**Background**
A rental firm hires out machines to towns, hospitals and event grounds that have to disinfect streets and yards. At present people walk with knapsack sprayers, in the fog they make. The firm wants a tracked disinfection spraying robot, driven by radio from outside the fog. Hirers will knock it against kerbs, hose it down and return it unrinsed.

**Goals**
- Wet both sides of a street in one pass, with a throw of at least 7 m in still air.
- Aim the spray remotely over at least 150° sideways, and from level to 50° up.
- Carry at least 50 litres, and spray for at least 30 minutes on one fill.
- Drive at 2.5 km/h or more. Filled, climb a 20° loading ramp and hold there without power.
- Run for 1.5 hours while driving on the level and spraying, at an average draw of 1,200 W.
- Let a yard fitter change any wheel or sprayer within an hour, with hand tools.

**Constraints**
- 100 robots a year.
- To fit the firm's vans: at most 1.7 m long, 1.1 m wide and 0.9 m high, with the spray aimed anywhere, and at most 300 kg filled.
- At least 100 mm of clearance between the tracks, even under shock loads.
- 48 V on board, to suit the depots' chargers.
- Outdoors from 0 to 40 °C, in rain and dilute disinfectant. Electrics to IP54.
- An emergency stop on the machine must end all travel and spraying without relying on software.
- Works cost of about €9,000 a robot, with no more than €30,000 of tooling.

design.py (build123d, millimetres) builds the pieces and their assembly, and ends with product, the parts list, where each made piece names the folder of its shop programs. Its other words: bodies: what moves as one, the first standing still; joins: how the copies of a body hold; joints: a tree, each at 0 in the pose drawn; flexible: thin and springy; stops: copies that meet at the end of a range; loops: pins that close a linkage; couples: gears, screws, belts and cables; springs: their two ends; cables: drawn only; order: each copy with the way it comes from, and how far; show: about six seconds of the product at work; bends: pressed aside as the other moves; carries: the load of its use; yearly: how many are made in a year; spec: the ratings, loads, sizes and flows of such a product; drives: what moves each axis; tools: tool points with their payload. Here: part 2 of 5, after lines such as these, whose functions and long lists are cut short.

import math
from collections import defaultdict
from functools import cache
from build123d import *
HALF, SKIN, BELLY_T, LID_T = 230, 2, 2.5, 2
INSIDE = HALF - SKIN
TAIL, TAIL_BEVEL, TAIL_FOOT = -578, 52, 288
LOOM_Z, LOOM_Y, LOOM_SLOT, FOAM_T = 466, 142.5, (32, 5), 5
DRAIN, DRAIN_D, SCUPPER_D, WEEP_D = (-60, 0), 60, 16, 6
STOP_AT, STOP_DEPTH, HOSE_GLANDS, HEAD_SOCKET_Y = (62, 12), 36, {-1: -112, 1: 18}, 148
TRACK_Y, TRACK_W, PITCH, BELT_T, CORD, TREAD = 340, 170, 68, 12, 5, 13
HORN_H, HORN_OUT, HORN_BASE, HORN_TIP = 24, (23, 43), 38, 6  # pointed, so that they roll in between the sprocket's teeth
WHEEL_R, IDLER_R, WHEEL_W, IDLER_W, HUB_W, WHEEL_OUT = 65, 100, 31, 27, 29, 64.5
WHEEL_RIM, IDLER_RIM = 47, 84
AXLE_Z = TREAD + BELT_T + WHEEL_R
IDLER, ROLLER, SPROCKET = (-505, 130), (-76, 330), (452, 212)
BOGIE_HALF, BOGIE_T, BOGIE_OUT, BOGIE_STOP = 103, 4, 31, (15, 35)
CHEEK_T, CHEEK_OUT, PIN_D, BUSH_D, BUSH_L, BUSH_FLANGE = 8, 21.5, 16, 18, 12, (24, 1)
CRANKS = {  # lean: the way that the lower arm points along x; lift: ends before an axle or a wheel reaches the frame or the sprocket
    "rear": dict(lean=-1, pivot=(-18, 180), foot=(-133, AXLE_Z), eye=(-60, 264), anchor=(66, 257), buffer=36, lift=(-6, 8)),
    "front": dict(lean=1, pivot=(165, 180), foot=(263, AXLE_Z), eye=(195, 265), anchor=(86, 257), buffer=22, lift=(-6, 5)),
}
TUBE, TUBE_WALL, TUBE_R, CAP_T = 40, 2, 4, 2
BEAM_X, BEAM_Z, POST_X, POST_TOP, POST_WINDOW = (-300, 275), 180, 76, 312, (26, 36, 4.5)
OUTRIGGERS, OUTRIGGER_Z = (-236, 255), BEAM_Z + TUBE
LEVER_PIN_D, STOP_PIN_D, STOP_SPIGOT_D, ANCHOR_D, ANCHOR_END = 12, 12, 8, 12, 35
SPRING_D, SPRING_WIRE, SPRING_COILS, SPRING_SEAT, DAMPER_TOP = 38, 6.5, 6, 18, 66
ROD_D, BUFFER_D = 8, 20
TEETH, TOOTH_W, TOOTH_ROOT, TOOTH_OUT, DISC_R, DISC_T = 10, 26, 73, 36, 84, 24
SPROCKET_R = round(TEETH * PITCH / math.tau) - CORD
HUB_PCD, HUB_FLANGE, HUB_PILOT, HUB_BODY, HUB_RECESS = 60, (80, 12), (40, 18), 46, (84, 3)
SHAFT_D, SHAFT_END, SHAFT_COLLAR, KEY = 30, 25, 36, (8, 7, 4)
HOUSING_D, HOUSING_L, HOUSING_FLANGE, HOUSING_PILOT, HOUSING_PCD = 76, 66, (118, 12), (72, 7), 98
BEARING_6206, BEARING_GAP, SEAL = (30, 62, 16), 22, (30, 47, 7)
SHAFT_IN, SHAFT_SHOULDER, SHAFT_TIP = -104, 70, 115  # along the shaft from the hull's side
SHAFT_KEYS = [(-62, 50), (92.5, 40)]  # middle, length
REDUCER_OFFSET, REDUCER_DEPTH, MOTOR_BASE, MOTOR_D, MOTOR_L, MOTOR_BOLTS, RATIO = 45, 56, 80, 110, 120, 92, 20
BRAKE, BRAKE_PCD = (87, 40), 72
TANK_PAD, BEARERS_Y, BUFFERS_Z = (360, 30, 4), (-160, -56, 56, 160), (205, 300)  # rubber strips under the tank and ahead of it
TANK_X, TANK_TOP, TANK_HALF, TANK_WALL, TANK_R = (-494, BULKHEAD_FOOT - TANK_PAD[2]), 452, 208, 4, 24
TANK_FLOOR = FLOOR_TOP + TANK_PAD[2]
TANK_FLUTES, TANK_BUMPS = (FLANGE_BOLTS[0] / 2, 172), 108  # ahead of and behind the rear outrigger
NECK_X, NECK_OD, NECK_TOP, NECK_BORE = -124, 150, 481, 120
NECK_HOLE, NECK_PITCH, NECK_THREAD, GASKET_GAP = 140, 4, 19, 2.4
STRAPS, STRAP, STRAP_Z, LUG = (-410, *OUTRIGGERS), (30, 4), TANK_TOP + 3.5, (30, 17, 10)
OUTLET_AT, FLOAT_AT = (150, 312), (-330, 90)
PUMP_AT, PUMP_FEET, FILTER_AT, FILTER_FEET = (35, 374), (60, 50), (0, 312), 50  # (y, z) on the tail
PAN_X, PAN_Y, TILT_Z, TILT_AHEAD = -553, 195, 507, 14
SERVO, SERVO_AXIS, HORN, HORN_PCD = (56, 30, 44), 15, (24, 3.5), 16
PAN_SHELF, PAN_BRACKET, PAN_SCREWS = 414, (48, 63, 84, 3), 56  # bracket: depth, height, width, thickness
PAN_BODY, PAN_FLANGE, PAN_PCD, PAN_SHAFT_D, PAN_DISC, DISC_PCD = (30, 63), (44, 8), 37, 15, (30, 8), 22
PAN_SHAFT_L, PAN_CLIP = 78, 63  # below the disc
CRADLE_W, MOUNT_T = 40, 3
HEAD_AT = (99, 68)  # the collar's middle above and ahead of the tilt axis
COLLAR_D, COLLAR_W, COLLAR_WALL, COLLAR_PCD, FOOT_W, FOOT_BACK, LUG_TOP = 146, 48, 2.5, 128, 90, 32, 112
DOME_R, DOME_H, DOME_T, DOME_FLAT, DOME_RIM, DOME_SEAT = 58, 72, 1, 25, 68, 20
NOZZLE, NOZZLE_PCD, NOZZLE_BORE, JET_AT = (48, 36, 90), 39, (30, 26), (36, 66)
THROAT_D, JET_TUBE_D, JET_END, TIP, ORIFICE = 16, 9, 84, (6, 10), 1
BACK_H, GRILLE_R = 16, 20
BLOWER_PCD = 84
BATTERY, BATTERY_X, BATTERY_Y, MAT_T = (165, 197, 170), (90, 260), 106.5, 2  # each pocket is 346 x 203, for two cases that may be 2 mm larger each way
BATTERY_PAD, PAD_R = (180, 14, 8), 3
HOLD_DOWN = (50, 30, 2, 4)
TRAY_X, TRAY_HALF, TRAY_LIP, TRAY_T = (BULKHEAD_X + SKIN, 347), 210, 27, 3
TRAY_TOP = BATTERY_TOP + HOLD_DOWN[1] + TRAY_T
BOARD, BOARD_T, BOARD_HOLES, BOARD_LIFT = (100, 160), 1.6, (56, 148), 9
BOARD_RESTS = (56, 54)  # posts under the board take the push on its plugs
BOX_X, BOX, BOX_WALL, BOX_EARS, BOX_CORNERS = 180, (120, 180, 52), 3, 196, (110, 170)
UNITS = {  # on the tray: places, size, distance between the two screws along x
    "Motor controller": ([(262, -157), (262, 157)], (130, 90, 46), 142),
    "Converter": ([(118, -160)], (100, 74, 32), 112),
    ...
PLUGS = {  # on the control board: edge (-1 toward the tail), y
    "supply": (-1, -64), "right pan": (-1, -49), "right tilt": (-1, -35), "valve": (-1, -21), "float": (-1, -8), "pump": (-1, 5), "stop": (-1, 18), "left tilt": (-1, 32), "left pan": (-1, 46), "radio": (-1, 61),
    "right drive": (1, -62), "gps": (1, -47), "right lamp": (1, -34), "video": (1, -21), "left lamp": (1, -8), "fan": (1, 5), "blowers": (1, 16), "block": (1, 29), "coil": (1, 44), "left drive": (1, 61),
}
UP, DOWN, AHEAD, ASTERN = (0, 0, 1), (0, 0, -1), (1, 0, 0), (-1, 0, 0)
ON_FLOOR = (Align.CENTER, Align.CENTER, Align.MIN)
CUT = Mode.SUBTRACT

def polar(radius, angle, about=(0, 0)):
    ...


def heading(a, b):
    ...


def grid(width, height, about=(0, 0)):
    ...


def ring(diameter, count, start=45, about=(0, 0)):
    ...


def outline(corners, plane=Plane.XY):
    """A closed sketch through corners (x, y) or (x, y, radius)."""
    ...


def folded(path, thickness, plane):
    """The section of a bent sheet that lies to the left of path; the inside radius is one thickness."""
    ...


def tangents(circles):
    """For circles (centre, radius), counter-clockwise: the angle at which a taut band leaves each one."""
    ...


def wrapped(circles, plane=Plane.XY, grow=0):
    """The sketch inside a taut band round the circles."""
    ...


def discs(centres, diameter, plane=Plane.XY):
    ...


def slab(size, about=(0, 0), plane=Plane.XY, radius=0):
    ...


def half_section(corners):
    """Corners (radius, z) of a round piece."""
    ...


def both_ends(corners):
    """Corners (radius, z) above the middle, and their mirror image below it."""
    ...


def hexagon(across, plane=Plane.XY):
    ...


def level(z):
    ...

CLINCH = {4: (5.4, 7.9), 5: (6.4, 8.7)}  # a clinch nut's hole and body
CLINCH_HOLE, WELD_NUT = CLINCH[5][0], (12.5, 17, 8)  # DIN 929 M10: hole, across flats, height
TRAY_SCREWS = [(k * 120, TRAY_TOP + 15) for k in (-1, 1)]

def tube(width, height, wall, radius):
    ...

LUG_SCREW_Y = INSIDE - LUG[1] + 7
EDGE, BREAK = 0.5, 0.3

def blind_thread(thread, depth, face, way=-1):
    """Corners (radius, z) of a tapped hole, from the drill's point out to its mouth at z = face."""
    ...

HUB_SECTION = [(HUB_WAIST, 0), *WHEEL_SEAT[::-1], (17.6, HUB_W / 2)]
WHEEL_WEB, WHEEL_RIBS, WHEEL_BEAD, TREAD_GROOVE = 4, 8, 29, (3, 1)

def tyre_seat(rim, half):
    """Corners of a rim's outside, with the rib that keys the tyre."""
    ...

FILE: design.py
@cache
def make_wheel_centre():
    web = WHEEL_WEB / 2
    with BuildPart() as centre:
        revolve(half_section(both_ends([*HUB_SECTION, (17.9, web, 1.5), (WHEEL_RIM - 3, web, 1.5), (WHEEL_RIM - 2.6, HUB_W / 2), *tyre_seat(WHEEL_RIM, HUB_W / 2)])), Axis.Z)
        revolve(half_section([(WHEEL_BEAD - 2, 0), (WHEEL_BEAD + 2, 0), (WHEEL_BEAD + 1, web + 5), (WHEEL_BEAD - 1, web + 5)]), Axis.Z)
        for k in range(WHEEL_RIBS):  # on the face toward the horns, against their side thrust
            extrude(Rot(0, 0, 360 / WHEEL_RIBS * k) * slab((WHEEL_RIM - 19, 2.4), ((WHEEL_RIM + 15) / 2, 0)), -web - 10)
    return centre.part


@cache
def make_wheel_tyre():
    with BuildPart() as tyre:
        revolve(half_section(both_ends([*tyre_seat(WHEEL_RIM, HUB_W / 2)[::-1], (WHEEL_RIM + 2, WHEEL_W / 2), (WHEEL_R, WHEEL_W / 2, 7), (WHEEL_R, TREAD_GROOVE[0] / 2), (WHEEL_R - TREAD_GROOVE[1], 0)])), Axis.Z)
    return tyre.part


IDLER_RIM_HALF, SPOKE_AT = 11, 25


@cache
def make_idler_centre():
    inner = IDLER_RIM - 3.9
    with BuildPart() as centre:
        revolve(half_section(both_ends([*HUB_SECTION, (17.9, 0)])), Axis.Z)
        revolve(half_section(both_ends([(inner, 0), (inner + 0.5, IDLER_RIM_HALF), *tyre_seat(IDLER_RIM, IDLER_RIM_HALF)])), Axis.Z)
        for k in range(6):
            turn = Rot(0, 0, 60 * k)
            extrude(turn * outline([(14.5, -8), (inner + 1, -4), (inner + 1, 4), (14.5, 8)]), 1.4, both=True)
            extrude(turn * slab((inner - 14, 4), ((inner + 18) / 2, 0)), IDLER_RIM_HALF - 1.5, both=True, taper=2)
    return centre.part


@cache
def make_idler_tyre():
    with BuildPart() as tyre:
        revolve(half_section(both_ends([*tyre_seat(IDLER_RIM, IDLER_RIM_HALF)[::-1], (IDLER_RIM + 2, IDLER_W / 2), (IDLER_R - 0.6, IDLER_W / 2, 10), (IDLER_R, 0)])), Axis.Z)
    return tyre.part


def damper_length(crank, lift=0):
    """Eye to eye, with the crank lifted by so many degrees."""
    pivot = crank["pivot"]
    return math.dist(crank["anchor"], polar(math.dist(pivot, crank["eye"]), heading(pivot, crank["eye"]) + crank["lean"] * lift, pivot))


PISTON = (36, 6)  # where it stands from the body's eye as drawn, and its length


@cache
def make_damper_body(which):
    """A coil-over damper along z from the eye on the post; its piston meets the ends of the bore at the ends of the crank's range."""
    crank = CRANKS[which]
    long, short = (damper_length(crank, lift) - damper_length(crank) for lift in crank["lift"])
    top = PISTON[0] + PISTON[1] + long
    with BuildPart() as body:
        revolve(half_section([(0, 6.4), (6.8, 6.4), (6.8, SPRING_SEAT - 4), (SPRING_D / 2, SPRING_SEAT - 4), (SPRING_D / 2, SPRING_SEAT), (11.5, SPRING_SEAT), (11.5, DAMPER_TOP), (4.05, DAMPER_TOP),
                              (4.05, top), (9, top), (9, PISTON[0] + short), (0, PISTON[0] + short)]), Axis.Z)
        extrude(discs([(0, 0)], 19, Plane.XZ), POST_WINDOW[0] / 2 - 0.4, both=True)
        extrude(discs(ring(SPRING_D + 1, 12, 15), 4, level(SPRING_SEAT)), -4, mode=CUT)  # grip of the spring's collar
        extrude(discs([(0, 0)], ANCHOR_D + 0.04, Plane.XZ), TUBE, both=True, mode=CUT)
    return body.part


@cache
def make_damper_rod(which):
    length = damper_length(CRANKS[which])
    seat = length - SPRING_SEAT
    with BuildPart() as rod:
        revolve(half_section([(0, PISTON[0]), (8.95, PISTON[0]), (8.95, sum(PISTON)), (ROD_D / 2, sum(PISTON)), (ROD_D / 2, seat), (SPRING_D / 2, seat), (SPRING_D / 2, seat + 4), (7, seat + 4), (7, length - 7), (0, length - 7)]), Axis.Z)
        extrude(discs([(0, length)], 20, Plane.XZ), CHEEK_OUT - 0.5, both=True)
        extrude(discs([(0, length)], LEVER_PIN_D + 0.04, Plane.XZ), TUBE, both=True, mode=CUT)
    return rod.part


@cache
def make_buffer(which):
    """Polyurethane on the damper's rod, inside the spring: it takes the second half of the bump stroke, and the piston bottoms only beyond 3 g."""
    length = CRANKS[which]["buffer"]
    with BuildPart() as buffer:
        revolve(half_section([(ROD_D / 2, 0), (ROD_D / 2, -length), (BUFFER_D / 2 - 2, -length), (BUFFER_D / 2, 4 - length), (BUFFER_D / 2, 0)]), Axis.Z)
    return buffer.part


def spring_length(which):
    return damper_length(CRANKS[which]) - 2 * SPRING_SEAT


@cache
def make_spring(which):
    length = spring_length(which)
    with BuildPart() as spring:
        with BuildLine():
            coil = Helix((length - 2) / SPRING_COILS, length - 2, (SPRING_D - SPRING_WIRE) / 2, (0, 0, 1))
        with BuildSketch(Plane(origin=coil @ 0, z_dir=coil % 0)):
            Circle(SPRING_WIRE / 2)
        sweep(is_frenet=True)
        split(bisect_by=level(0), keep=Keep.TOP)  # ground ends
        split(bisect_by=level(length), keep=Keep.BOTTOM)
    return spring.part


TRACK_WHEELS = [(SPROCKET, SPROCKET_R), (ROLLER, WHEEL_R), (IDLER, IDLER_R), ((CRANKS["rear"]["foot"][0] - BOGIE_HALF, AXLE_Z), WHEEL_R), ((CRANKS["front"]["foot"][0] + BOGIE_HALF, AXLE_Z), WHEEL_R)]
FIRST_LINK = 18  # where the first pair of horns stands on the sprocket, in degrees


def links():
    """For each pitch: its place on the track's inner face, and the way that is outward there."""
    leaves, runs = tangents(TRACK_WHEELS), []
    for k, (centre, radius) in enumerate(TRACK_WHEELS):
        onward, size = TRACK_WHEELS[(k + 1) % len(TRACK_WHEELS)]
        runs.append((math.radians((leaves[k] - leaves[k - 1]) % 360) * (radius + CORD), centre, radius, leaves[k - 1], True))
        runs.append((math.dist(polar(radius, leaves[k], centre), polar(size, leaves[k], onward)), centre, radius, leaves[k], False))
    total = sum(run[0] for run in runs)
    count, start = round(total / PITCH), math.radians((FIRST_LINK - leaves[-1]) % 360) * (SPROCKET_R + CORD)
    for n in range(count):
        along = (start + n * total / count) % total
        for length, centre, radius, angle, curved in runs:
            if along < length:
                angle += math.degrees(along / (radius + CORD)) * curved
                yield polar(along * (not curved), angle + 90, polar(radius, angle, centre)), angle
                break
            along -= length


@cache
def make_track():
    """An endless corded rubber track: a cross rib with a boss outside, and two guide horns inside, at each pitch."""
    top = BELT_T + TREAD
    rib = [(0, top), (24, top), (29, top - 3.5), (46, top - 3.5), (51, top), (62, top), (TRACK_W / 2 - 1, BELT_T + 1), (TRACK_W / 2 - 1, BELT_T - 3)]
    with BuildPart() as link:
        extrude(outline([*rib[1:], *[(-y, z) for y, z in rib[:0:-1]]], Plane.YZ), 9, both=True)
        extrude(outline([(-9, BELT_T - 3), (9, BELT_T - 3), (4.5, top), (-4.5, top)], Plane.XZ), TRACK_W, both=True, mode=Mode.INTERSECT)
        extrude(outline(ring(38, 8, 22.5), level(BELT_T - 4)), TREAD + 4, taper=14)
        extrude(discs([(0, 0)], 12, level(top)), -1.5, mode=CUT)
        for k in (-1, 1):
            extrude(outline([(-HORN_BASE / 2, 2), (-HORN_TIP / 2, -HORN_H), (HORN_TIP / 2, -HORN_H), (HORN_BASE / 2, 2)], Plane.XZ.offset(k * sum(HORN_OUT) / 2)), (HORN_OUT[1] - HORN_OUT[0]) / 2, both=True)
    with BuildPart() as track:
        extrude(wrapped(TRACK_WHEELS, Plane.XZ, BELT_T), TRACK_W / 2, both=True)
        extrude(wrapped(TRACK_WHEELS, Plane.XZ, -0.5), TRACK_W / 2, both=True, mode=CUT)  # the wheels press into it
        with Locations(*[Location((x, 0, z), (0, 90 - angle, 0)) for (x, z), angle in links()]):
            add(link.part)
    return track.part


# ---------------------------------------------------------------- track drive; z runs outward from the hull's side
DISC_AT = TRACK_Y - HALF
TOOTH_R, GAP_R, TOOTH_TIP = 6, 8.5, SPROCKET_R - 0.8


def tooth():
    with BuildSketch() as sketch:
        with Locations(((TOOTH_ROOT + TOOTH_TIP) / 2, 0)):
            RectangleRounded(TOOTH_TIP - TOOTH_ROOT, TOOTH_W, TOOTH_R)
    return sketch.sketch


def sprocket_disc():
    with BuildSketch() as sketch:
        Circle(DISC_R)
        with PolarLocations(0, TEETH):
            add(tooth())
        fillet([v for v in sketch.vertices() if abs(math.hypot(v.X, v.Y) - DISC_R) < 0.01], GAP_R)
    return sketch.sketch


@cache
def make_sprocket():
    with BuildPart() as sprocket:
        extrude(sprocket_disc(), DISC_T / 2, both=True)
        for k in range(TEETH):
            extrude(Rot(0, 0, 360 / TEETH * k) * tooth(), TOOTH_OUT, both=True)
        extrude(discs([(0, 0)], HUB_RECESS[0], level(DISC_T / 2)), -HUB_RECESS[1], mode=CUT)
        extrude(discs([(0, 0)], HUB_PILOT[0]), DISC_T, both=True, mode=CUT)
        extrude(discs(ring(HUB_PCD, 6, 0), 6.6), DISC_T, both=True, mode=CUT)
    return sprocket.part


@cache
def make_sprocket_ring():
    with BuildPart() as clamp:
        extrude(discs([(0, 0)], HUB_RECESS[0] - 1), HUB_RECESS[1])
        extrude(discs([(0, 0)], HUB_PILOT[0] + 1), HUB_RECESS[1], mode=CUT)
        extrude(discs(ring(HUB_PCD, 6, 0), 6.6), HUB_RECESS[1], mode=CUT)
    return clamp.part


HUB_FACE = DISC_AT - DISC_T / 2
HUB_END = HUB_FACE + HUB_PILOT[1]
HUB_KEYWAY = SHAFT_END / 2 + 3.3  # DIN 6885


HUB_BACK, HUB_SPIGOT = HUB_FACE - HUB_FLANGE[1], HUB_PILOT[0] / 2 - 0.05
HUB_FRONT = [(HUB_SPIGOT - EDGE, HUB_END), (HUB_SPIGOT, HUB_END - EDGE), (HUB_SPIGOT, HUB_FACE), (HUB_FLANGE[0] / 2, HUB_FACE)]
HUB_REAR = [(HUB_BODY / 2 - EDGE, SHAFT_SHOULDER), (HUB_BODY / 2, SHAFT_SHOULDER + EDGE), (HUB_BODY / 2, HUB_BACK), (HUB_FLANGE[0] / 2, HUB_BACK)]
HUB_BORE = [(SHAFT_END / 2 + EDGE, SHAFT_SHOULDER), (SHAFT_END / 2, SHAFT_SHOULDER + EDGE), (SHAFT_END / 2, HUB_END)]


@cache
def make_sprocket_hub():
    with BuildPart() as hub:
        revolve(half_section([*HUB_REAR, *HUB_FRONT[::-1], *HUB_BORE[::-1]]), Axis.Z)
        extrude(slab((HUB_KEYWAY, KEY[0]), (HUB_KEYWAY / 2, 0)), HUB_END, mode=CUT)
        extrude(discs(ring(HUB_PCD, 6, 0), 6), HUB_END, mode=CUT)  # M6
    return hub.part


SHAFT_TAP = (10, 22)
COLLAR_AT = (BEARING_6206[2], BEARING_6206[2] + BEARING_GAP)
SHAFT_STEP = -8


def keyway(middle, length, depth_from):
    with BuildSketch(Plane((depth_from, 0, middle), UP, AHEAD)) as slot:
        SlotOverall(length, KEY[0])
    return slot.sketch


SHAFT_FIT, SHAFT_SEAT = SHAFT_END - 0.02, SHAFT_D + 0.01


def shaft_end(tip, shoulder, collar, stock=0):
    """Corners from a tip to the collar: the keyed end, then the bearing's seat."""
    end, seat, way = SHAFT_FIT / 2 + stock, SHAFT_SEAT / 2 + stock, math.copysign(1, collar - tip)
    return [(SHAFT_FIT / 2 - 1, tip), (end, tip + way * (1 + stock)), (end, shoulder), (SHAFT_SEAT / 2 - EDGE, shoulder), (seat, shoulder + way * 3 * (EDGE + stock)), (seat, collar), (SHAFT_COLLAR / 2, collar)]


SHAFT_OUTER, SHAFT_INNER = (SHAFT_TIP, SHAFT_SHOULDER, COLLAR_AT[1]), (SHAFT_IN, SHAFT_STEP, COLLAR_AT[0])


@cache
def make_drive_shaft():
    with BuildPart() as shaft:
        revolve(half_section([*blind_thread(*SHAFT_TAP, SHAFT_TIP), *shaft_end(*SHAFT_OUTER), *shaft_end(*SHAFT_INNER)[::-1], (0, SHAFT_IN)]), Axis.Z)
        for middle, length in SHAFT_KEYS:
            extrude(keyway(middle, length, SHAFT_END / 2 - KEY[2]), KEY[1], mode=CUT)
    return shaft.part


@cache
def make_key(length):  # DIN 6885 A
    with BuildPart() as key:
        with BuildSketch():
            SlotOverall(length, KEY[0])
        extrude(amount=KEY[1])
        chamfer(key.edges().group_by(Axis.Z)[0] + key.edges().group_by(Axis.Z)[-1], 0.3)
    return key.part


@cache
def make_shaft_seal():
    """A lip seal with a dust lip; its open side is toward +z."""
    r, h, w = SEAL[0] / 2, (SEAL[1] - SEAL[0]) / 2, SEAL[2]
    case = [(0.93, 0), (1, 0.1), (1, 0.9), (0.93, 1), (0.76, 1), (0.72, 0.95), (0.72, 0.28)]
    lip = [(0.3, 0.28), (0.25, 0.42), (0.3, 0.56), (0.3, 0.76), (0.36, 0.8), (0.36, 0.88), (0.3, 0.95), (0.23, 0.95), (0, 0.72), (0.205, 0.28), (0.22, 0)]
    with BuildPart() as seal:
        with BuildSketch(Plane.XZ):
            with BuildLine():
                Polyline(*[(r + a * h, b * w) for a, b in case], *[(r + a * w, b * w) for a, b in lip], close=True)
            make_face()
            with Locations((r + 0.34 * w, 0.66 * w)):
                Circle(0.07 * w)  # garter spring
            with BuildLine():
                Polyline(*[(r + a * w, b * w) for a, b in [(0.25, 0.02), (0.25, 0.2), (0, 0.1), (0, 0.04)]], close=True)
            make_face()
        revolve(axis=Axis.Z)
    return seal.part


CLIP_GROOVE = (65, 2.15)  # DIN 472, 62 x 2
BORE_END = COLLAR_AT[1] + BEARING_6206[2]


HOUSING_SEAT, SEAL_SEAT, HOUSING_BACK = BEARING_6206[1] / 2 - 0.01, SEAL[1] / 2, -HOUSING_PILOT[1]
HOUSING_FRONT = [(HOUSING_D / 2 - 2, HOUSING_L), (HOUSING_D / 2, HOUSING_L - 2), (HOUSING_D / 2, HOUSING_FLANGE[1]), (HOUSING_FLANGE[0] / 2, HOUSING_FLANGE[1])]
HOUSING_REAR = [(HOUSING_PILOT[0] / 2 - EDGE, HOUSING_BACK), (HOUSING_PILOT[0] / 2, HOUSING_BACK + EDGE), (HOUSING_PILOT[0] / 2, 0), (HOUSING_FLANGE[0] / 2, 0)]
HOUSING_BORE = [(HOUSING_SEAT + EDGE, HOUSING_BACK), (HOUSING_SEAT, HOUSING_BACK + EDGE), (HOUSING_SEAT, BORE_END), (SEAL_SEAT, BORE_END), (SEAL_SEAT, HOUSING_L - EDGE), (SEAL_SEAT + EDGE, HOUSING_L)]


@cache
def make_bearing_housing():
    with BuildPart() as housing:
        revolve(half_section([*HOUSING_REAR, *HOUSING_FRONT[::-1], *HOUSING_BORE[::-1]]), Axis.Z)
        revolve(hollow(CLIP_GROOVE[0], SHAFT_D, -CLIP_GROOVE[1], 0), Axis.Z, mode=CUT)
        extrude(discs(ring(HOUSING_PCD, 4), 9), HOUSING_FLANGE[1], mode=CUT)
    return housing.part


END_WASHER = (36, 10.5, 4)


@cache
def make_end_washer():
    with BuildPart() as washer:
        Cylinder(END_WASHER[0] / 2, END_WASHER[2], align=ON_FLOOR)
        Cylinder(END_WASHER[1] / 2, END_WASHER[2], align=ON_FLOOR, mode=CUT)
    return washer.part


def hollow(outside, bore, start, end):
    return half_section([(bore / 2, start), (outside / 2, start), (outside / 2, end), (bore / 2, end)])


@cache
def make_reducer_case():
    """In the robot's axes about the output, its middle on y = 0, a flange on each side."""
    motor = (-REDUCER_OFFSET, 0)
    with BuildPart() as case:
        extrude(slab((138, 118), (-11, 0), Plane.XZ, 18), REDUCER_DEPTH - 12, both=True)
        extrude(discs([(0, 0)], HOUSING_FLANGE[0], Plane.XZ), REDUCER_DEPTH, both=True)
        extrude(discs([motor], 70), MOTOR_BASE - 10)
        extrude(slab((MOTOR_D, MOTOR_D), motor, level(MOTOR_BASE), 8), -12)
        extrude(discs([(0, 0)], 40.2, Plane.XZ), REDUCER_DEPTH, both=True, mode=CUT)
        extrude(discs([(0, 0)], 60, Plane.XZ), 13, both=True, mode=CUT)
        extrude(discs([motor], 30.2, level(-40)), MOTOR_BASE + 40, mode=CUT)
        extrude(discs([motor], 42.2, level(MOTOR_BASE - 19.9)), -12.2, mode=CUT)
        extrude(discs([motor], 70, level(MOTOR_BASE)), -3.5, mode=CUT)
        extrude(discs(grid(MOTOR_BOLTS, MOTOR_BOLTS, motor), 8, level(MOTOR_BASE)), -12, mode=CUT)  # M8
        for k in (-1, 1):
            extrude(discs(ring(HOUSING_PCD, 4), 8, Plane.XZ.offset(k * REDUCER_DEPTH)), -k * 16, mode=CUT)  # M8
    return case.part


@cache
def make_reducer_output():
    with BuildPart() as sleeve:
        revolve(hollow(40, SHAFT_END, 4 - REDUCER_DEPTH, REDUCER_DEPTH - 4), Axis.Z)
        revolve(hollow(58.5, 39, -12.5, 12.5), Axis.Z)
        extrude(slab((HUB_KEYWAY, KEY[0]), (HUB_KEYWAY / 2, 0)), REDUCER_DEPTH, both=True, mode=CUT)
    return sleeve.part


MOTOR_SHAFT = (19, 40, 6, 12.3)  # diameter, length, key width, keyway's top from the axis


@cache
def make_reducer_input():
    with BuildPart() as pinion:
        extrude(discs([(0, 0)], 30, level(-5)), -MOTOR_BASE - 34.5)
        extrude(discs([(0, 0)], 42, level(-20)), -12)  # its bearing
        extrude(discs([(0, 0)], MOTOR_SHAFT[0]), -MOTOR_SHAFT[1] - 2, mode=CUT)
        extrude(slab((MOTOR_SHAFT[3], MOTOR_SHAFT[2]), (MOTOR_SHAFT[3] / 2, 0)), -MOTOR_SHAFT[1] - 2, mode=CUT)
    return pinion.part


@cache
def make_motor_stator():
    with BuildPart() as stator:
        extrude(slab((MOTOR_D, MOTOR_D), radius=8), 10)
        extrude(discs([(0, 0)], MOTOR_D - 2), MOTOR_L)
        extrude(discs([(0, 0)], 69.9), -3)
        extrude(slab((30, 44), (0, 85), Plane.XZ.offset(MOTOR_D / 2 - 4), 3), 16)  # terminal box
        extrude(discs([(0, 0)], 63, level(24)), 72, mode=CUT)
        extrude(discs([(0, 0)], 20.1), MOTOR_L, both=True, mode=CUT)
        extrude(discs(grid(MOTOR_BOLTS, MOTOR_BOLTS), 9), 10, mode=CUT)
        extrude(discs(ring(BRAKE_PCD, 3, 90), 4, level(MOTOR_L)), -12, mode=CUT)  # M4
    return stator.part


@cache
def make_motor_rotor():
    with BuildPart() as rotor:
        revolve(half_section([(0, -MOTOR_SHAFT[1]), (MOTOR_SHAFT[0] / 2, -MOTOR_SHAFT[1]), (MOTOR_SHAFT[0] / 2, -3), (10, -3), (10, 24.2), (31, 24.2), (31, 95.8), (10, 95.8), (10, MOTOR_L), (7, MOTOR_L), (7, MOTOR_L + 24), (0, MOTOR_L + 24)]), Axis.Z)
        extrude(slab((MOTOR_SHAFT[3] - 0.3, MOTOR_SHAFT[2]), (MOTOR_SHAFT[3] / 2 - 0.15, 0), level(-8)), -28)  # key
        extrude(slab((9, 5), (4.5, 0), level(MOTOR_L + 6)), 16)  # the brake's key
    return rotor.part


@cache
def make_brake_body():
    with BuildPart() as body:
        revolve(hollow(BRAKE[0], 26, 0, BRAKE[1]), Axis.Z)
        revolve(hollow(61, 20, 5.9, 12.1), Axis.Z, mode=CUT)
        extrude(discs(ring(BRAKE_PCD, 3, 90), 4.3), BRAKE[1], mode=CUT)
    return body.part


@cache
def make_brake_disc():
    with BuildPart() as disc:
        revolve(hollow(24, 14, 5, 23), Axis.Z)
        revolve(hollow(60, 23, 6, 12), Axis.Z)
        extrude(slab((9.3, 5), (4.65, 0)), 23, mode=CUT)
    return disc.part


# ---------------------------------------------------------------- tank and plumbing
OUTLET_HOLE, DRAIN_HOLE, FLOAT_THREAD, FLOAT_GAP = 12, 16, 24, 1.6
TANK_SLOPE = TAIL + TAIL_FOOT + 12  # x + z on its sloping back


@cache
def tank_outside():
    rear, front = TANK_X
    with BuildPart() as tank:
        extrude(outline([(front, TANK_FLOOR), (front, TANK_TOP), (rear, TANK_TOP), (rear, TANK_SLOPE - rear), (TANK_SLOPE - TANK_FLOOR, TANK_FLOOR)], Plane.XZ), TANK_HALF, both=True)
        fillet(tank.edges(), TANK_R)
        for k in (-1, 1):
            for x in [OUTRIGGERS[0] + way * along for along in TANK_FLUTES for way in (-1, 1)]:  # stiffening flutes; the middle pair clears the ends of the frame's bolts
                revolve(Pos(x, k * (TANK_HALF + 52), 315) * half_section([(0, -150), (60, -150, 59), (60, 150, 59), (0, 150)]), Axis((x, k * (TANK_HALF + 52), 0), UP), mode=CUT)
            with Locations(*[Location((OUTRIGGERS[0] + way * TANK_BUMPS, k * (TANK_HALF - 17), 395), (0, 0, -90 * k)) for way in (-1, 1)]):  # keep it off the hull's sides
                Sphere(34)
    return tank.part


@cache
def tank_shell():
    with BuildPart() as shell:
        add(tank_outside())
        add(offset(tank_outside(), -TANK_WALL, mode=Mode.PRIVATE), mode=CUT)
    return shell.part


@cache
def make_tank():
    with BuildPart() as tank:
        add(tank_shell())
        extrude(discs([(NECK_X, 0)], NECK_HOLE, level(TANK_TOP)), -10, mode=CUT)
        extrude(discs([FLOAT_AT], FLOAT_THREAD + 1, level(TANK_TOP)), -10, mode=CUT)
        extrude(discs([DRAIN], DRAIN_HOLE, level(TANK_FLOOR)), 10, mode=CUT)
        extrude(discs([OUTLET_AT], OUTLET_HOLE, Plane.YZ.offset(TANK_X[0])), 10, mode=CUT)
    return tank.part


@cache
def make_filler_neck():
    """z = 0 is its top."""
    outside, spigot, seat = NECK_OD / 2, NECK_HOLE / 2, TANK_TOP - NECK_TOP
    with BuildPart() as neck:
        revolve(half_section([(NECK_BORE / 2, 0), (outside - 1, 0), (outside, -1), (outside, seat + 4), (outside + 8, seat + 4), (outside + 8, seat), (spigot, seat), (spigot, seat - 5), (spigot - 3, seat - 5),
                              (spigot - 3, -4), (NECK_BORE / 2, -4)]), Axis.Z)
    return neck.part


STRAINER_T = 1.5


@cache
def make_strainer():
    bore = NECK_BORE / 2 - 0.3
    with BuildPart() as basket:
        revolve(half_section([(0, -70), (bore - 6, -70), (bore, -18), (bore, 0), (bore + 3.5, 0), (bore + 3.5, STRAINER_T), (bore - STRAINER_T, STRAINER_T), (bore - STRAINER_T, -18), (bore - 7.4, -68.5), (0, -68.5)]), Axis.Z)
        for k in range(-4, 5):
            extrude(slab((4, 2 * math.sqrt(46**2 - (10 * k) ** 2)), (10 * k, 0), level(-70)), 3, mode=CUT)
    return basket.part


CAP_WALL, CAP_GASKET = 3, (NECK_OD - 8, NECK_BORE + 9, 3)


@cache
def make_filler_cap():
    """A screw cap with a breather."""
    bore, top = NECK_OD / 2, GASKET_GAP + CAP_WALL
    with BuildPart() as cap:
        revolve(half_section([(1, GASKET_GAP), (bore, GASKET_GAP), (bore, -NECK_THREAD), (bore + CAP_WALL + 1, -NECK_THREAD), (bore + CAP_WALL + 1, top, 2), (1, top)]), Axis.Z)
        extrude(discs(ring(2 * (bore + CAP_WALL + 5.5), 24), 12), NECK_THREAD, both=True, mode=CUT)  # grip
    return cap.part


SOCKET = {6: 13, 10: 16}  # how deep a tube of that size goes into a push-in socket


@cache
def make_tank_strap():
    """Ties the hull's sides; the two over the tank also hold it down."""
    with BuildPart() as strap:
        extrude(slab((STRAP[0], 2 * INSIDE - 5), radius=3), STRAP[1])
        extrude(discs([(0, -LUG_SCREW_Y), (0, LUG_SCREW_Y)], 6.6), STRAP[1], mode=CUT)
    return strap.part


@cache
def make_strap_pad():
    with BuildPart() as pad:
        extrude(slab((STRAP[0] - 2, 2 * (TANK_HALF - TANK_R)), radius=3), FOAM_T)
    return pad.part


@cache
def make_tank_pad():
    """Four lift the tank, so that spills run under it to the drains; two on the bulkhead stop it in braking."""
    with BuildPart() as pad:
        extrude(slab(TANK_PAD, radius=PAD_R), TANK_PAD[2])
    return pad.part


@cache
def make_tank_outlet():
    with BuildPart() as elbow:
        revolve(half_section([(0, -22), (4.5, -22), (4.5, -6), (OUTLET_HOLE / 2, -6), (OUTLET_HOLE / 2, 0), (14, 0), (14, 4), (8.5, 4), (8.5, 26), (0, 26)]), Axis.Z)
        extrude(discs([(0, 17)], 16, Plane.YZ), -26)
        extrude(discs([(0, 17)], 10.1, Plane.YZ.offset(-26)), SOCKET[10], mode=CUT)
        extrude(discs([(0, 0)], 6.5, level(20)), -42, mode=CUT)
        extrude(discs([(0, 17)], 6, Plane.YZ), -26, mode=CUT)
    return elbow.part


@cache
def make_drain_plug():
    """A boss with its screw plug, low enough to clear a kerb."""
    with BuildPart() as plug:
        revolve(half_section([(0, -4), (DRAIN_HOLE / 2, -4), (DRAIN_HOLE / 2, 0), (17, 0), (17, 4), (11, 4), (11, 7), (0, 7)]), Axis.Z)
        extrude(hexagon(6, level(7)), -6, mode=CUT)
    return plug.part


@cache
def make_float_switch():
    with BuildPart() as switch:
        revolve(half_section([(0, -285), (4, -285), (4, -280), (11, -280), (11, -252), (4, -252), (4, -14), (FLOAT_THREAD / 2, -14), (FLOAT_THREAD / 2, 0), (17, 0), (17, 4), (8, 4), (8, 16), (0, 16)]), Axis.Z)
    return switch.part


PUMP_PORT = (-65, 28, 46)


@cache
def make_pump():
    with BuildPart() as pump:
        extrude(slab((PUMP_FEET[0] + 16, PUMP_FEET[1] + 14), radius=5), 8)
        extrude(discs([(0, 32)], 50, Plane.YZ.offset(-40)), 90)
        extrude(slab((2 * PUMP_PORT[1], 58), (0, 33), Plane.YZ.offset(-40), 8), -50)
        extrude(discs([(0, 31)], 16, Plane.YZ.offset(-90)), -20)
        extrude(discs([(0, 31)], 10.1, Plane.YZ.offset(-110)), SOCKET[10], mode=CUT)
        extrude(discs([(0, 31)], 6.5, Plane.YZ.offset(-80)), -30, mode=CUT)
        extrude(discs([(PUMP_PORT[0], PUMP_PORT[2])], 13.16, Plane.XZ.offset(-PUMP_PORT[1])), 12, mode=CUT)  # G1/4
        extrude(discs(grid(*PUMP_FEET), 5), 8, mode=CUT)  # M5
    return pump.part


@cache
def make_spray_valve():
    with BuildPart() as valve:
        extrude(slab((28, 26), radius=4), 20)
        extrude(discs([(0, 0)], 25), 42)
        extrude(discs([(0, 0)], 13.16), -10)  # G1/4
        extrude(discs([(0, 11)], 11, Plane.YZ), 26, both=True)
        for k in (-1, 1):
            extrude(discs([(0, 11)], 6.1, Plane.YZ.offset(k * 26)), -k * SOCKET[6], mode=CUT)
        extrude(discs([(0, 11)], 3, Plane.YZ), 26, both=True, mode=CUT)
        extrude(discs([(0, 0)], 6, level(-10)), 17, mode=CUT)
    return valve.part


@cache
def make_filter():
    with BuildPart() as body:
        extrude(slab((FILTER_FEET + 16, 20), radius=3), 12)
        extrude(discs([(0, 31)], 40, Plane.YZ), 35, both=True)
        extrude(discs([(0, 31)], 16, Plane.YZ), 55, both=True)
        for k in (-1, 1):
            extrude(discs([(0, 31)], 10.1, Plane.YZ.offset(k * 55)), -k * SOCKET[10], mode=CUT)
        extrude(discs([(0, 31)], 6.5, Plane.YZ), 55, both=True, mode=CUT)
        extrude(discs([(-FILTER_FEET / 2, 0), (FILTER_FEET / 2, 0)], 5), 9, mode=CUT)  # M5
    return body.part


# ---------------------------------------------------------------- pan and tilt
SERVO_MID = SERVO_AXIS - SERVO[0] / 2
SERVO_FEET = grid(44, 18, (SERVO_MID, 0))
SERVO_END_SCREWS = (5, 12)  # above the axis, and to each side
PAN_FLOOR = PAN_SHELF - PAN_BRACKET[1]
PAN_TOP = PAN_SHELF + PAN_BODY[1]
PAN_WALL = TAIL + SKIN - PAN_X
BEARING_6802 = (15, 24, 5)
SERVO_SHAFT = (8, 9.5)  # a hexagon: across its flats, length


@cache
def make_servo_case(use):
    with BuildPart() as case:
        extrude(slab(SERVO, (SERVO_MID, 0), radius=2.5), SERVO[2] / 2, both=True)
        extrude(discs([(0, 0)], 10.1), SERVO[2], both=True, mode=CUT)
        if use == "pan":
            extrude(discs(SERVO_FEET, 3, level(-SERVO[2] / 2)), 7, mode=CUT)  # M3
        else:
            for x, depth in ((SERVO_AXIS, -7), (SERVO_AXIS - SERVO[0], 7)):
                extrude(discs([(SERVO_END_SCREWS[0], k * SERVO_END_SCREWS[1]) for k in (-1, 1)], 3, Plane.YZ.offset(x)), depth, mode=CUT)  # M3
        extrude(discs([(0, 0)], 16), 3.1, both=True, mode=CUT)
    return case.part


@cache
def make_servo_output(use):
    half = SERVO[2] / 2
    with BuildPart() as output:
        extrude(discs([(0, 0)], 15.8), 3, both=True)
        if use == "pan":
            extrude(discs([(0, 0)], 10), half - 0.5, both=True)
            extrude(hexagon(SERVO_SHAFT[0] - 0.05), half + SERVO_SHAFT[1])
        else:
            extrude(discs([(0, 0)], 10), half + 1, both=True)
            for k in (-1, 1):
                extrude(discs([(0, 0)], HORN[0], level(k * (half + 0.2))), k * (HORN[1] - 0.2))
            for k in (-1, 1):
                extrude(discs(ring(HORN_PCD, 4), 3, level(k * half)), k * HORN[1], mode=CUT)  # M3
    return output.part


@cache
def make_pan_bracket():
    """A channel on the tail: the pan housing stands on it and the servo inside it. This is the left one."""
    depth, height, width, thick = PAN_BRACKET
    lip = PAN_WALL + depth
    with BuildPart() as bracket:
        extrude(folded([(lip, 0), (PAN_WALL, 0), (PAN_WALL, -height), (lip, -height)], thick, Plane.XZ.offset(-SERVO_MID)), width / 2, both=True)
        extrude(discs([(0, 0)], 25), -thick, mode=CUT)
        extrude(discs(ring(PAN_PCD, 4), 3), -thick, mode=CUT)  # M3
        extrude(discs([(y, x) for x, y in SERVO_FEET], 3.4, level(-height)), thick, mode=CUT)
        extrude(discs([(SERVO_MID + k * PAN_SCREWS / 2, -height / 2) for k in (-1, 1)], CLINCH_HOLE, Plane.YZ.offset(PAN_WALL)), thick, mode=CUT)
    return bracket.part


@cache
def make_pan_bracket_mirrored():
    with BuildPart() as bracket:
        add(mirror(make_pan_bracket(), Plane.XZ, mode=Mode.PRIVATE))
    return bracket.part


PAN_SEAT, PAN_WAIST = BEARING_6802[1] / 2 - 0.006, 10.5
PAN_OUTSIDE = [(PAN_BODY[0] / 2 - BREAK, PAN_BODY[1]), (PAN_BODY[0] / 2, PAN_BODY[1] - BREAK), (PAN_BODY[0] / 2, PAN_FLANGE[1]), (PAN_FLANGE[0] / 2, PAN_FLANGE[1]), (PAN_FLANGE[0] / 2, 0)]


def pan_seat(face, way):
    return [(PAN_SEAT + BREAK, face), (PAN_SEAT, face + way * BREAK), (PAN_SEAT, face + way * BEARING_6802[2]), (PAN_WAIST, face + way * BEARING_6802[2])]


@cache
def make_pan_housing():
    with BuildPart() as housing:
        revolve(half_section([*PAN_OUTSIDE, *pan_seat(0, 1), *pan_seat(PAN_BODY[1], -1)[::-1]]), Axis.Z)
        extrude(discs(ring(PAN_PCD, 4), 3.4), PAN_FLANGE[1], mode=CUT)
    return housing.part


PAN_GROOVE, PAN_SHOULDER = (14.3, 1.1), (17.4, 1)  # DIN 471, 15 x 1
PAN_SOCKET, PAN_PILOT = 10, 13  # depth of the hexagon, and of the hole that takes its chips
PAN_STEM, PAN_SOCKET_D = PAN_SHAFT_D / 2 + 0.005, SERVO_SHAFT[0] + 0.1
PAN_PROFILE = [(PAN_STEM - EDGE, -PAN_SHAFT_L), (PAN_STEM, EDGE - PAN_SHAFT_L), (PAN_STEM, 0), (PAN_SHOULDER[0] / 2, 0), (PAN_SHOULDER[0] / 2, PAN_SHOULDER[1]), (PAN_DISC[0] / 2, PAN_SHOULDER[1])]

@cache
def make_pan_shaft():
    floor = PAN_PILOT - PAN_SHAFT_L
    with BuildPart() as shaft:
        revolve(half_section([*PAN_PROFILE, (PAN_DISC[0] / 2, PAN_DISC[1]), (0, PAN_DISC[1]), (0, floor + 0.3 * PAN_SOCKET_D), (PAN_SOCKET_D / 2, floor), (PAN_SOCKET_D / 2, -PAN_SHAFT_L)]), Axis.Z)
        revolve(hollow(PAN_DISC[0], PAN_GROOVE[0], -PAN_CLIP - PAN_GROOVE[1], -PAN_CLIP), Axis.Z, mode=CUT)
        extrude(discs(ring(DISC_PCD, 4), 3, level(PAN_SHOULDER[1])), PAN_DISC[1], mode=CUT)  # M3
        extrude(hexagon(SERVO_SHAFT[0], level(-PAN_SHAFT_L)), PAN_SOCKET, mode=CUT)  # 135 MPa on its flats at the servo's stall
    return shaft.part


CRADLE_Z = PAN_TOP + PAN_DISC[1]
CRADLE_X = (TILT_AHEAD + SERVO_AXIS - SERVO[0] - MOUNT_T, TILT_AHEAD + SERVO_AXIS + MOUNT_T)
CRADLE_SCREW_Z = TILT_Z + SERVO_END_SCREWS[0] - CRADLE_Z


@cache
def make_tilt_cradle():
    top = CRADLE_SCREW_Z + 6
    with BuildPart() as cradle:
        extrude(folded([(CRADLE_X[0], top), (CRADLE_X[0], 0), (CRADLE_X[1], 0), (CRADLE_X[1], top)], MOUNT_T, Plane.XZ), CRADLE_W / 2, both=True)
        extrude(discs(ring(DISC_PCD, 4), 3.4), MOUNT_T, mode=CUT)
        extrude(discs([(k * SERVO_END_SCREWS[1], CRADLE_SCREW_Z) for k in (-1, 1)], 3.4, Plane.YZ), SERVO[0], both=True, mode=CUT)
    return cradle.part


YOKE_HALF, YOKE_REACH, YOKE_R, YOKE_SCREWS = SERVO[2] / 2 + HORN[1] + MOUNT_T, HEAD_AT[1] - FOOT_BACK, 14, 28


@cache
def make_head_bracket():
    with BuildPart() as yoke:
        extrude(folded([(YOKE_HALF, -YOKE_R), (YOKE_HALF, YOKE_REACH), (-YOKE_HALF, YOKE_REACH), (-YOKE_HALF, -YOKE_R)], MOUNT_T, Plane.XZ), YOKE_R, both=True)
        fillet(yoke.edges().filter_by(Axis.X).group_by(Axis.Z)[0], YOKE_R - 2)
        extrude(discs(ring(HORN_PCD, 4), 3.4, Plane.YZ), YOKE_HALF, both=True, mode=CUT)
        extrude(discs([(k * YOKE_SCREWS / 2, 0) for k in (-1, 1)], 4.6, level(YOKE_REACH)), -MOUNT_T, mode=CUT)
    return yoke.part


# ---------------------------------------------------------------- spray head
COLLAR_END = COLLAR_W / 2
WEB = (DOME_SEAT - 3, DOME_SEAT)
LUG_HALF, HOSE_PORT, LEAD_PORT, HOSE_PASS = 20, 98, -85, 52.5
DRAFT, FOOT_END, FOOT_PAD, LUG_BACK, PLATE_AT, PLATE_THICK = 0.7, -115, 3.5, -14, -12, 3
GUSSET_X, GUSSET_ROOT, GUSSET_L, GUSSET_T, GUSSET_LAND, PAD_FILLET = 24, -64, 50, 3, 5, 0.8  # two webs in the foot, over the bracket's cheeks
YOKE_HOLES = [(k * YOKE_SCREWS / 2, -HEAD_AT[0]) for k in (-1, 1)]
BACK_SCREWS = ring(COLLAR_PCD, 6, 0)
COLLAR_SCREWS = BACK_SCREWS[::2]  # these bosses hold the dome too


def drafted(corners, width, start):
    """A side view (y, z), so wide on the plane start and narrowing away from it."""
    with BuildPart() as arm:
        extrude(outline(corners, Plane.YZ), width, both=True)
        extrude(slab((width, 400), plane=start), 100, taper=DRAFT, mode=Mode.INTERSECT)
    return arm.part


@cache
def collar_ring(taper=DRAFT):
    with BuildPart() as band:
        extrude(discs([(0, 0)], COLLAR_D, level(-COLLAR_END)), COLLAR_W, taper=taper)
    return band.part


@cache
def collar_front():
    """Ring, foot and lug, with the dome's seat and the holes that are moulded from the front."""
    foot = [(-55, COLLAR_END), (-96, COLLAR_END, 4), (-109, 8, 8), (FOOT_END, 3 - FOOT_BACK), (FOOT_END, -FOOT_BACK), (-73.5, -FOOT_BACK), (-73, -COLLAR_END), (-55, -COLLAR_END)]
    with BuildPart() as solid:
        add(collar_ring())
        add(drafted(foot, FOOT_W, level(-FOOT_BACK)))
        add(drafted([(65, COLLAR_END), (65, -COLLAR_END), (LUG_TOP, -COLLAR_END), (LUG_TOP - 0.6, 18, 14)], 2 * LUG_HALF, level(-COLLAR_END)))
        extrude(discs([(0, 0)], 2 * DOME_RIM + 2, level(DOME_SEAT)), COLLAR_END, taper=-2, mode=CUT)
        extrude(discs(COLLAR_SCREWS, 2.3, level(-2)), COLLAR_W, mode=CUT)
        extrude(discs([(0, LEAD_PORT)], 12, level(COLLAR_END)), -6, mode=CUT)
    return solid.part


@cache
def foot_gusset(x):
    """Carries the head's overhang from the ring down to the screwed pad."""
    toe = GUSSET_ROOT - GUSSET_L
    side_view = [(GUSSET_ROOT, -FOOT_BACK), (toe, -FOOT_BACK), (toe, GUSSET_LAND - FOOT_BACK), (GUSSET_ROOT - GUSSET_LAND, COLLAR_END), (GUSSET_ROOT, COLLAR_END)]
    with BuildPart() as gusset:
        extrude(slab((GUSSET_T, 2 * COLLAR_W), (x, 0), Plane.XZ.offset(-GUSSET_ROOT)), GUSSET_L, taper=DRAFT)
        extrude(outline(side_view, Plane.YZ), FOOT_W, both=True, mode=Mode.INTERSECT)
    return gusset.part


@cache
def foot_room():
    """The foot is hollow and open underneath, with a window into the ring for the blower's lead and most of its air."""
    front, back, far = COLLAR_END - COLLAR_WALL, FOOT_PAD - FOOT_BACK, -145
    mouth = Plane((0, far, 0), AHEAD, (0, 1, 0))
    with BuildPart() as room:
        add(drafted([(-50, front - 0.5), (far, front + 0.7), (far, back - 0.9), (-76, back), (-75.6, 3 - COLLAR_END), (-50, 3.4 - COLLAR_END)], FOOT_W - 2 * COLLAR_WALL + 0.6, mouth))
        add(collar_ring(), mode=CUT)
        extrude(slab((50, 24), (0, -2), mouth.offset(65), 4), 18, taper=2)
        extrude(discs([(0, 0)], COLLAR_D - 2 * COLLAR_WALL, level(-COLLAR_END)), COLLAR_W, taper=DRAFT, mode=CUT)
        add([foot_gusset(k * GUSSET_X) for k in (-1, 1)], mode=CUT)
        pad = room.faces().sort_by(Axis.Z)[0]
        fillet(pad.edges().sort_by(Axis.Y)[1:], PAD_FILLET)
    return room.part


@cache
def lug_room():
    """The lug is hollow from behind, with a ledge for its plate and a notch for the hose."""
    top = LUG_TOP - COLLAR_WALL
    with BuildPart() as room:
        add(drafted([(60, -COLLAR_END), (top, -COLLAR_END), (top - 0.55, 15.8, 11.5), (60, 22)], 2 * (LUG_HALF - COLLAR_WALL), level(-COLLAR_END)))
        extrude(slab((2 * LUG_HALF - 3, 50), (0, top - 24), level(-COLLAR_END)), COLLAR_END + PLATE_AT + PLATE_THICK, taper=DRAFT)
        extrude(slab((2 * LUG_HALF + 1, 60), (0, top - 24), level(-COLLAR_END)), COLLAR_END + LUG_BACK)
        add(collar_ring(-DRAFT), mode=CUT)
        extrude(slab((8, 12), (0, COLLAR_D / 2), level(-COLLAR_END)), COLLAR_END + 13, taper=DRAFT)
    return room.part


@cache
def make_collar():
    with BuildPart() as collar:
        add(collar_front())
        extrude(discs([(0, 0)], COLLAR_D - 2 * COLLAR_WALL, level(-COLLAR_END)), COLLAR_END + WEB[0], taper=DRAFT, mode=CUT)
        add([foot_room(), lug_room()], mode=CUT)
        extrude(discs(BACK_SCREWS, 5.6, level(-COLLAR_END)), COLLAR_END + WEB[0], taper=-DRAFT)
        for k in range(len(BACK_SCREWS)):
            extrude(Rot(0, 0, 360 / len(BACK_SCREWS) * k) * slab((5, 1.4), (COLLAR_PCD / 2 + 4.6, 0), level(-COLLAR_END)), COLLAR_END + WEB[0], taper=-DRAFT)
        extrude(discs(COLLAR_SCREWS, 2.3), COLLAR_END, both=True, mode=CUT)
        extrude(discs(BACK_SCREWS[1::2], 2.4, level(-COLLAR_END)), 10, taper=DRAFT, mode=CUT)
        for centres, diameter in (([(0, 0)], 72), (ring(BLOWER_PCD, 4), 4.5), ([(0, HOSE_PASS)], 6.6)):  # air outlet, blower's screws, hose
            extrude(discs(centres, diameter, level(WEB[0])), WEB[1] - WEB[0], mode=CUT)
        extrude(discs(YOKE_HOLES, 4.5, level(-FOOT_BACK)), FOOT_PAD + 1, mode=CUT)
    return collar.part


@cache
def make_lug_plate():
    with BuildPart() as plate:
        extrude(slab((2 * LUG_HALF - 3.7, 50), (0, LUG_TOP - COLLAR_WALL - 24.35)), PLATE_THICK)
        extrude(discs([(0, 0)], COLLAR_D + 0.8), PLATE_THICK, mode=CUT)
        extrude(discs([(0, HOSE_PORT)], 12.4), PLATE_THICK, mode=CUT)
    return plate.part


DOME_HOLE = NOZZLE_BORE[0] + 2


def dome_line(inset):
    """From the flat crown down to the rim: corners (radius, z, fillet) of the skin that lies inset under the outer one."""
    return [(DOME_HOLE / 2, DOME_H - inset), (DOME_FLAT + 11 - inset * 0.414, DOME_H - inset, 26 - inset), (DOME_R - inset, DOME_H - DOME_R + DOME_FLAT + 11 - inset * 0.414, 46 - inset),
            (DOME_R - inset, DOME_T - inset, 2.4 + inset), (DOME_RIM, DOME_T - inset)]


@cache
def make_dome():
    with BuildPart() as dome:
        revolve(half_section([*dome_line(0), *dome_line(DOME_T)[::-1]]), Axis.Z)
        extrude(discs(COLLAR_SCREWS, 3.2), DOME_T, mode=CUT)
        extrude(discs(ring(NOZZLE_PCD, 3, 90), 3.4, level(DOME_H)), -DOME_T, mode=CUT)
    return dome.part


NOZZLE_TAP, NOZZLE_SLEEVE, NOZZLE_SET = (3, 8), 30, 40


NOZZLE_OUTSIDE = [(NOZZLE[1] / 2, NOZZLE[2]), (NOZZLE[0] / 2 - 2, NOZZLE_SET + 6), (NOZZLE[0] / 2 - 2, NOZZLE_SLEEVE), (NOZZLE[0] / 2, NOZZLE_SLEEVE - 2), (NOZZLE[0] / 2, 0)]
NOZZLE_INSIDE = [(NOZZLE_BORE[0] / 2, 0), (NOZZLE_BORE[0] / 2, JET_AT[1]), (NOZZLE_BORE[1] / 2, JET_AT[1]), (NOZZLE_BORE[1] / 2, NOZZLE[2])]


@cache
def make_nozzle():
    with BuildPart() as nozzle:
        revolve(half_section([*NOZZLE_OUTSIDE, *NOZZLE_INSIDE]), Axis.Z)
        for x, y in ring(NOZZLE_PCD, 3, 90):
            revolve(Pos(x, y) * half_section([*blind_thread(*NOZZLE_TAP, 0, 1), (0, 0)]), Axis((x, y, 0), UP), mode=CUT)
        extrude(discs([(0, NOZZLE_SET)], 4, Plane.XZ), -NOZZLE[0], mode=CUT)  # M4 set screw
    return nozzle.part


TIP_SEAT, TIP_BORE = JET_END - 7, (3, 7.5)
TIP_NOSE = [(TIP[0] / 2 - 1.5, TIP[1]), (TIP[0] / 2, TIP[1] - 3)]


@cache
def make_swirl_jet():
    """Slanted vanes spin the air round a tube, and a throat of 137 mm2 speeds it up: 0.1 bar gives 129 m/s, 18 L/s and 180 W of air. The 4 mm hose is glued into the tube's socket."""
    outside, mouth, stem, bore, seat = NOZZLE_BORE[0] / 2 - 0.2, NOZZLE_BORE[1] / 2 - 0.2, JET_TUBE_D / 2, TIP_BORE[0] / 2, TIP[0] / 2 + 0.1
    start, shoulder = JET_AT
    with BuildPart() as jet:
        for k in range(5):
            vane = outline([(-3.6, start + 6), (-2, start + 6), (3.6, shoulder - 6), (2, shoulder - 6)], Plane.YZ.offset(2.5))
            extrude(Rot(0, 0, 72 * k) * vane, outside - 3.6, dir=polar(1, 72 * k))
        revolve(half_section([(mouth, start), (outside, start), (outside, shoulder), (mouth, shoulder), (mouth, JET_END), (THROAT_D / 2, JET_END), (THROAT_D / 2, JET_END - 3), (mouth, shoulder - 5)]), Axis.Z)
        revolve(half_section([(bore, 18), (2.1, 18), (2.1, 4), (3.5, 4), (3.5, 20), (stem, 24), (stem, JET_END), (seat, JET_END), (seat, TIP_SEAT), (bore, TIP_SEAT)]), Axis.Z)
    return jet.part


@cache
def make_jet_tip():
    """Its drilled orifice meters the head: 0.66 L/min at 2 bar."""
    bore, depth = TIP_BORE[0] / 2, TIP_BORE[1]
    with BuildPart() as tip:
        revolve(half_section([(ORIFICE / 2, TIP[1]), *TIP_NOSE, (TIP[0] / 2, 0), (bore, 0), (bore, depth), (ORIFICE / 2, depth + 0.6 * (bore - ORIFICE / 2))]), Axis.Z)
    return tip.part


BACK_T = 3


@cache
def make_head_back():
    rim = COLLAR_D / 2 - 1
    with BuildPart() as back:
        revolve(half_section([(0, BACK_H), (GRILLE_R, BACK_H), (rim - 13.5, BACK_T), (rim, BACK_T), (rim, 0), (rim - 14.5, 0), (GRILLE_R - 0.6, BACK_H - BACK_T), (0, BACK_H - BACK_T)]), Axis.Z)
        revolve(hollow(2 * GRILLE_R, 2 * GRILLE_R - 4, BACK_H - 1, BACK_H + 1.5), Axis.Z)  # bead round the grille
        extrude(discs(BACK_SCREWS, 3.3), BACK_T, mode=CUT)
        extrude(discs([(0, 0), *ring(26, 7)], 9, level(BACK_H)), -BACK_T - 1, mode=CUT)  # air intake
    return back.part


@cache
def make_blower_case():
    """A through-flow blower: the eye faces -z and the air leaves round the motor."""
    with BuildPart() as case:
        revolve(half_section([(18, -32), (38, -32), (48, -24), (48, 0), (36, 0), (36, -8), (46.5, -8), (46.5, -23), (37.5, -30.5), (18, -30.5)]), Axis.Z)
        revolve(half_section([(4.05, -8), (27, -8), (27, 44, 4), (0, 44), (0, 38), (4.05, 38), (4.05, 32), (13, 32), (13, 2), (4.05, 2)]), Axis.Z)
        for k in range(4):
            extrude(Rot(0, 0, 90 * k) * slab((12, 3), (31.5, 0)), -8)
        extrude(discs(ring(BLOWER_PCD, 4), 4), -7.5, mode=CUT)  # M4
    return case.part


@cache
def make_impeller():
    with BuildPart() as impeller:
        revolve(half_section([(0, -20), (4, -20), (7, -12), (43, -12), (43, -10.5), (4, -10.5), (4, 2.2), (12.5, 2.2), (12.5, 31.8), (4, 31.8), (4, 37), (0, 37)]), Axis.Z)
        for k in range(9):
            extrude(Rot(0, 0, 40 * k) * outline([(17, 0), (18, -0.6), (38, 18), (37, 18.6)], level(-12)), -10)
    return impeller.part


@cache
def make_push_fitting():
    with BuildPart() as fitting:
        revolve(half_section([(3.05, 0), (2.05, 0), (2.05, -10), (6, -10), (6, 0), (7.5, 0), (7.5, 12), (5, 12), (5, 15), (6.5, 15), (6.5, 17), (3.05, 17)]), Axis.Z)
    return fitting.part


@cache
def make_check_valve():
    with BuildPart() as valve:
        revolve(half_section(both_ends([(3, 0), (3, 17), (5.5, 17), (5.5, 15.5), (4.2, 15.5), (4.2, 14), (6, 14), (6, 6), (4.5, 4), (4.5, 0)])), Axis.Z)
    return valve.part


@cache
def make_strain_relief():
    with BuildPart() as bush:
        revolve(half_section([(2.5, -7), (5, -7), (6.7, -2.8), (6, -2.8), (6, 0), (8, 0), (8, 5), (4, 16), (2.5, 16)]), Axis.Z)
    return bush.part


# ---------------------------------------------------------------- electrics
POSTS = (55, 65, 8)  # a battery's terminals under their boots: along x, to each side, height


@cache
def make_battery():
    with BuildPart() as battery:
        extrude(slab(BATTERY, radius=6), BATTERY[2])
        extrude(slab((70, 110), (-10, 0), level(BATTERY[2]), 8), -22, mode=CUT)
        extrude(slab((18, 112), (-10, 0), level(BATTERY[2])), -4)  # carrying handle
        extrude(discs([(POSTS[0], k * POSTS[1]) for k in (-1, 1)], 18), BATTERY[2] + POSTS[2] + 8)
    return battery.part


@cache
def make_battery_mat():
    with BuildPart() as mat:
        extrude(slab((BATTERY_X[1] - BATTERY_X[0] + BATTERY[0], BATTERY[1]), (sum(BATTERY_X) / 2, 0), radius=6), MAT_T)
    return mat.part


@cache
def make_battery_pad():
    with BuildPart() as pad:
        extrude(slab(BATTERY_PAD, radius=PAD_R), BATTERY_PAD[2])
    return pad.part


HOLD_DOWN_X, CRUSH_SLEEVE = (BATTERY_X[0] - 25, BATTERY_X[1] + 25), (14, 8.4, HOLD_DOWN[1] - HOLD_DOWN[2])


@cache
def make_hold_down():
    with BuildPart() as bar:
        extrude(Plane((HOLD_DOWN_X[0], 0, HOLD_DOWN[1] / 2), (0, 1, 0), AHEAD) * tube(*HOLD_DOWN), HOLD_DOWN_X[1] - HOLD_DOWN_X[0])
        extrude(discs([(x, 0) for x in BATTERY_X], 9), HOLD_DOWN[2], mode=CUT)
        extrude(discs([(x, 0) for x in BATTERY_X], CRUSH_SLEEVE[0] + 0.5, level(HOLD_DOWN[1])), -HOLD_DOWN[2], mode=CUT)
    return bar.part


UNIT_SCREWS = [(x + k * apart / 2, y) for places, _, apart in UNITS.values() for x, y in places for k in (-1, 1)]
BOX_SCREWS = [(BOX_X, k * BOX_EARS / 2) for k in (-1, 1)]


@cache
def make_electrics_tray():
    under = TRAY_TOP - TRAY_T
    with BuildPart() as tray:
        extrude(folded([(TRAY_X[0], under + TRAY_LIP), (TRAY_X[0], under), (TRAY_X[1], under), (TRAY_X[1], under + 15)], TRAY_T, Plane.XZ), TRAY_HALF, both=True)
        extrude(discs([(x, 0) for x in BATTERY_X], 9, level(under)), TRAY_T, mode=CUT)
        for x, y, size in ((BOX_X, 0, (100, 150)), (87, -62, (50, 96)), (87, 62, (50, 96))):  # let the batteries breathe
            extrude(slab(size, (x, y), level(under), 10), TRAY_T, mode=CUT)
        extrude(discs(UNIT_SCREWS + BOX_SCREWS, CLINCH[4][0], level(under)), TRAY_T, mode=CUT)
        extrude(discs(TRAY_SCREWS, 6.5, Plane.YZ.offset(TRAY_X[0])), TRAY_T, mode=CUT)
    return tray.part


EAR_T = 3


@cache
def make_unit(name):
    """A cased unit with two mounting ears."""
    _, size, apart = UNITS[name]
    with BuildPart() as unit:
        extrude(slab((apart + 11, min(size[1], 40) - 6), radius=4), EAR_T)
        extrude(discs([(0, 0)], size[0]) if name == "Contactor" else slab(size, radius=3), size[2])
        extrude(discs([(-apart / 2, 0), (apart / 2, 0)], 4.5), EAR_T, mode=CUT)
        if name in ("Motor controller", "Converter"):
            for k in range(-3, 4):  # cooling fins
                extrude(slab((size[0], 5), (0, k * size[1] / 8), level(size[2])), -7, mode=CUT)
    return unit.part


NOTCH = (7, 14)
PLUG_Z = TRAY_TOP + BOX[2] - NOTCH[1] + 4


@cache
def make_control_box():
    with BuildPart() as box:
        extrude(slab(BOX, radius=5), BOX[2])
        extrude(slab((20, BOX_EARS + 12), radius=5), EAR_T)
        extrude(slab((BOX[0] - 2 * BOX_WALL, BOX[1] - 2 * BOX_WALL), plane=level(BOX_WALL), radius=2), BOX[2], mode=CUT)
        extrude(discs(grid(*BOX_CORNERS), 9), BOX[2])
        extrude(discs(grid(*BOARD_HOLES) + grid(*BOARD_RESTS), 8), BOARD_LIFT)
        extrude(discs(grid(*BOX_CORNERS), 2.3, level(BOX[2])), -11, mode=CUT)
        extrude(discs(grid(*BOARD_HOLES), 2.3), BOARD_LIFT, mode=CUT)
        extrude(discs([(0, y) for _, y in BOX_SCREWS], 4.5), EAR_T, mode=CUT)
        for edge, y in PLUGS.values():
            extrude(slab((NOTCH[0], 2 * NOTCH[1]), (y, BOX[2]), Plane.YZ.offset(edge * BOX[0] / 2), 3), BOX_WALL + 1, both=True, mode=CUT)
    return box.part


@cache
def make_box_lid():
    with BuildPart() as lid:
        extrude(slab(BOX, radius=5), BOX_WALL)
        extrude(discs(grid(*BOX_CORNERS), 3.3), BOX_WALL, mode=CUT)
    return lid.part


BOARD_R, BOARD_HOLE = 3, 3.2


@cache
def make_control_board():
    with BuildPart() as board:
        extrude(slab(BOARD, radius=BOARD_R), BOARD_T)
        extrude(discs(grid(*BOARD_HOLES), BOARD_HOLE), BOARD_T, mode=CUT)
    return board.part


@cache
def make_stop_body():
    with BuildPart() as body:
        revolve(half_section([(0, -STOP_DEPTH), (9.5, -STOP_DEPTH), (9.5, -13), (11, -13), (11, 0), (14.75, 0), (14.75, 11, 1.2), (9.1, 11), (9.1, 4), (0, 4)]), Axis.Z)
    return body.part
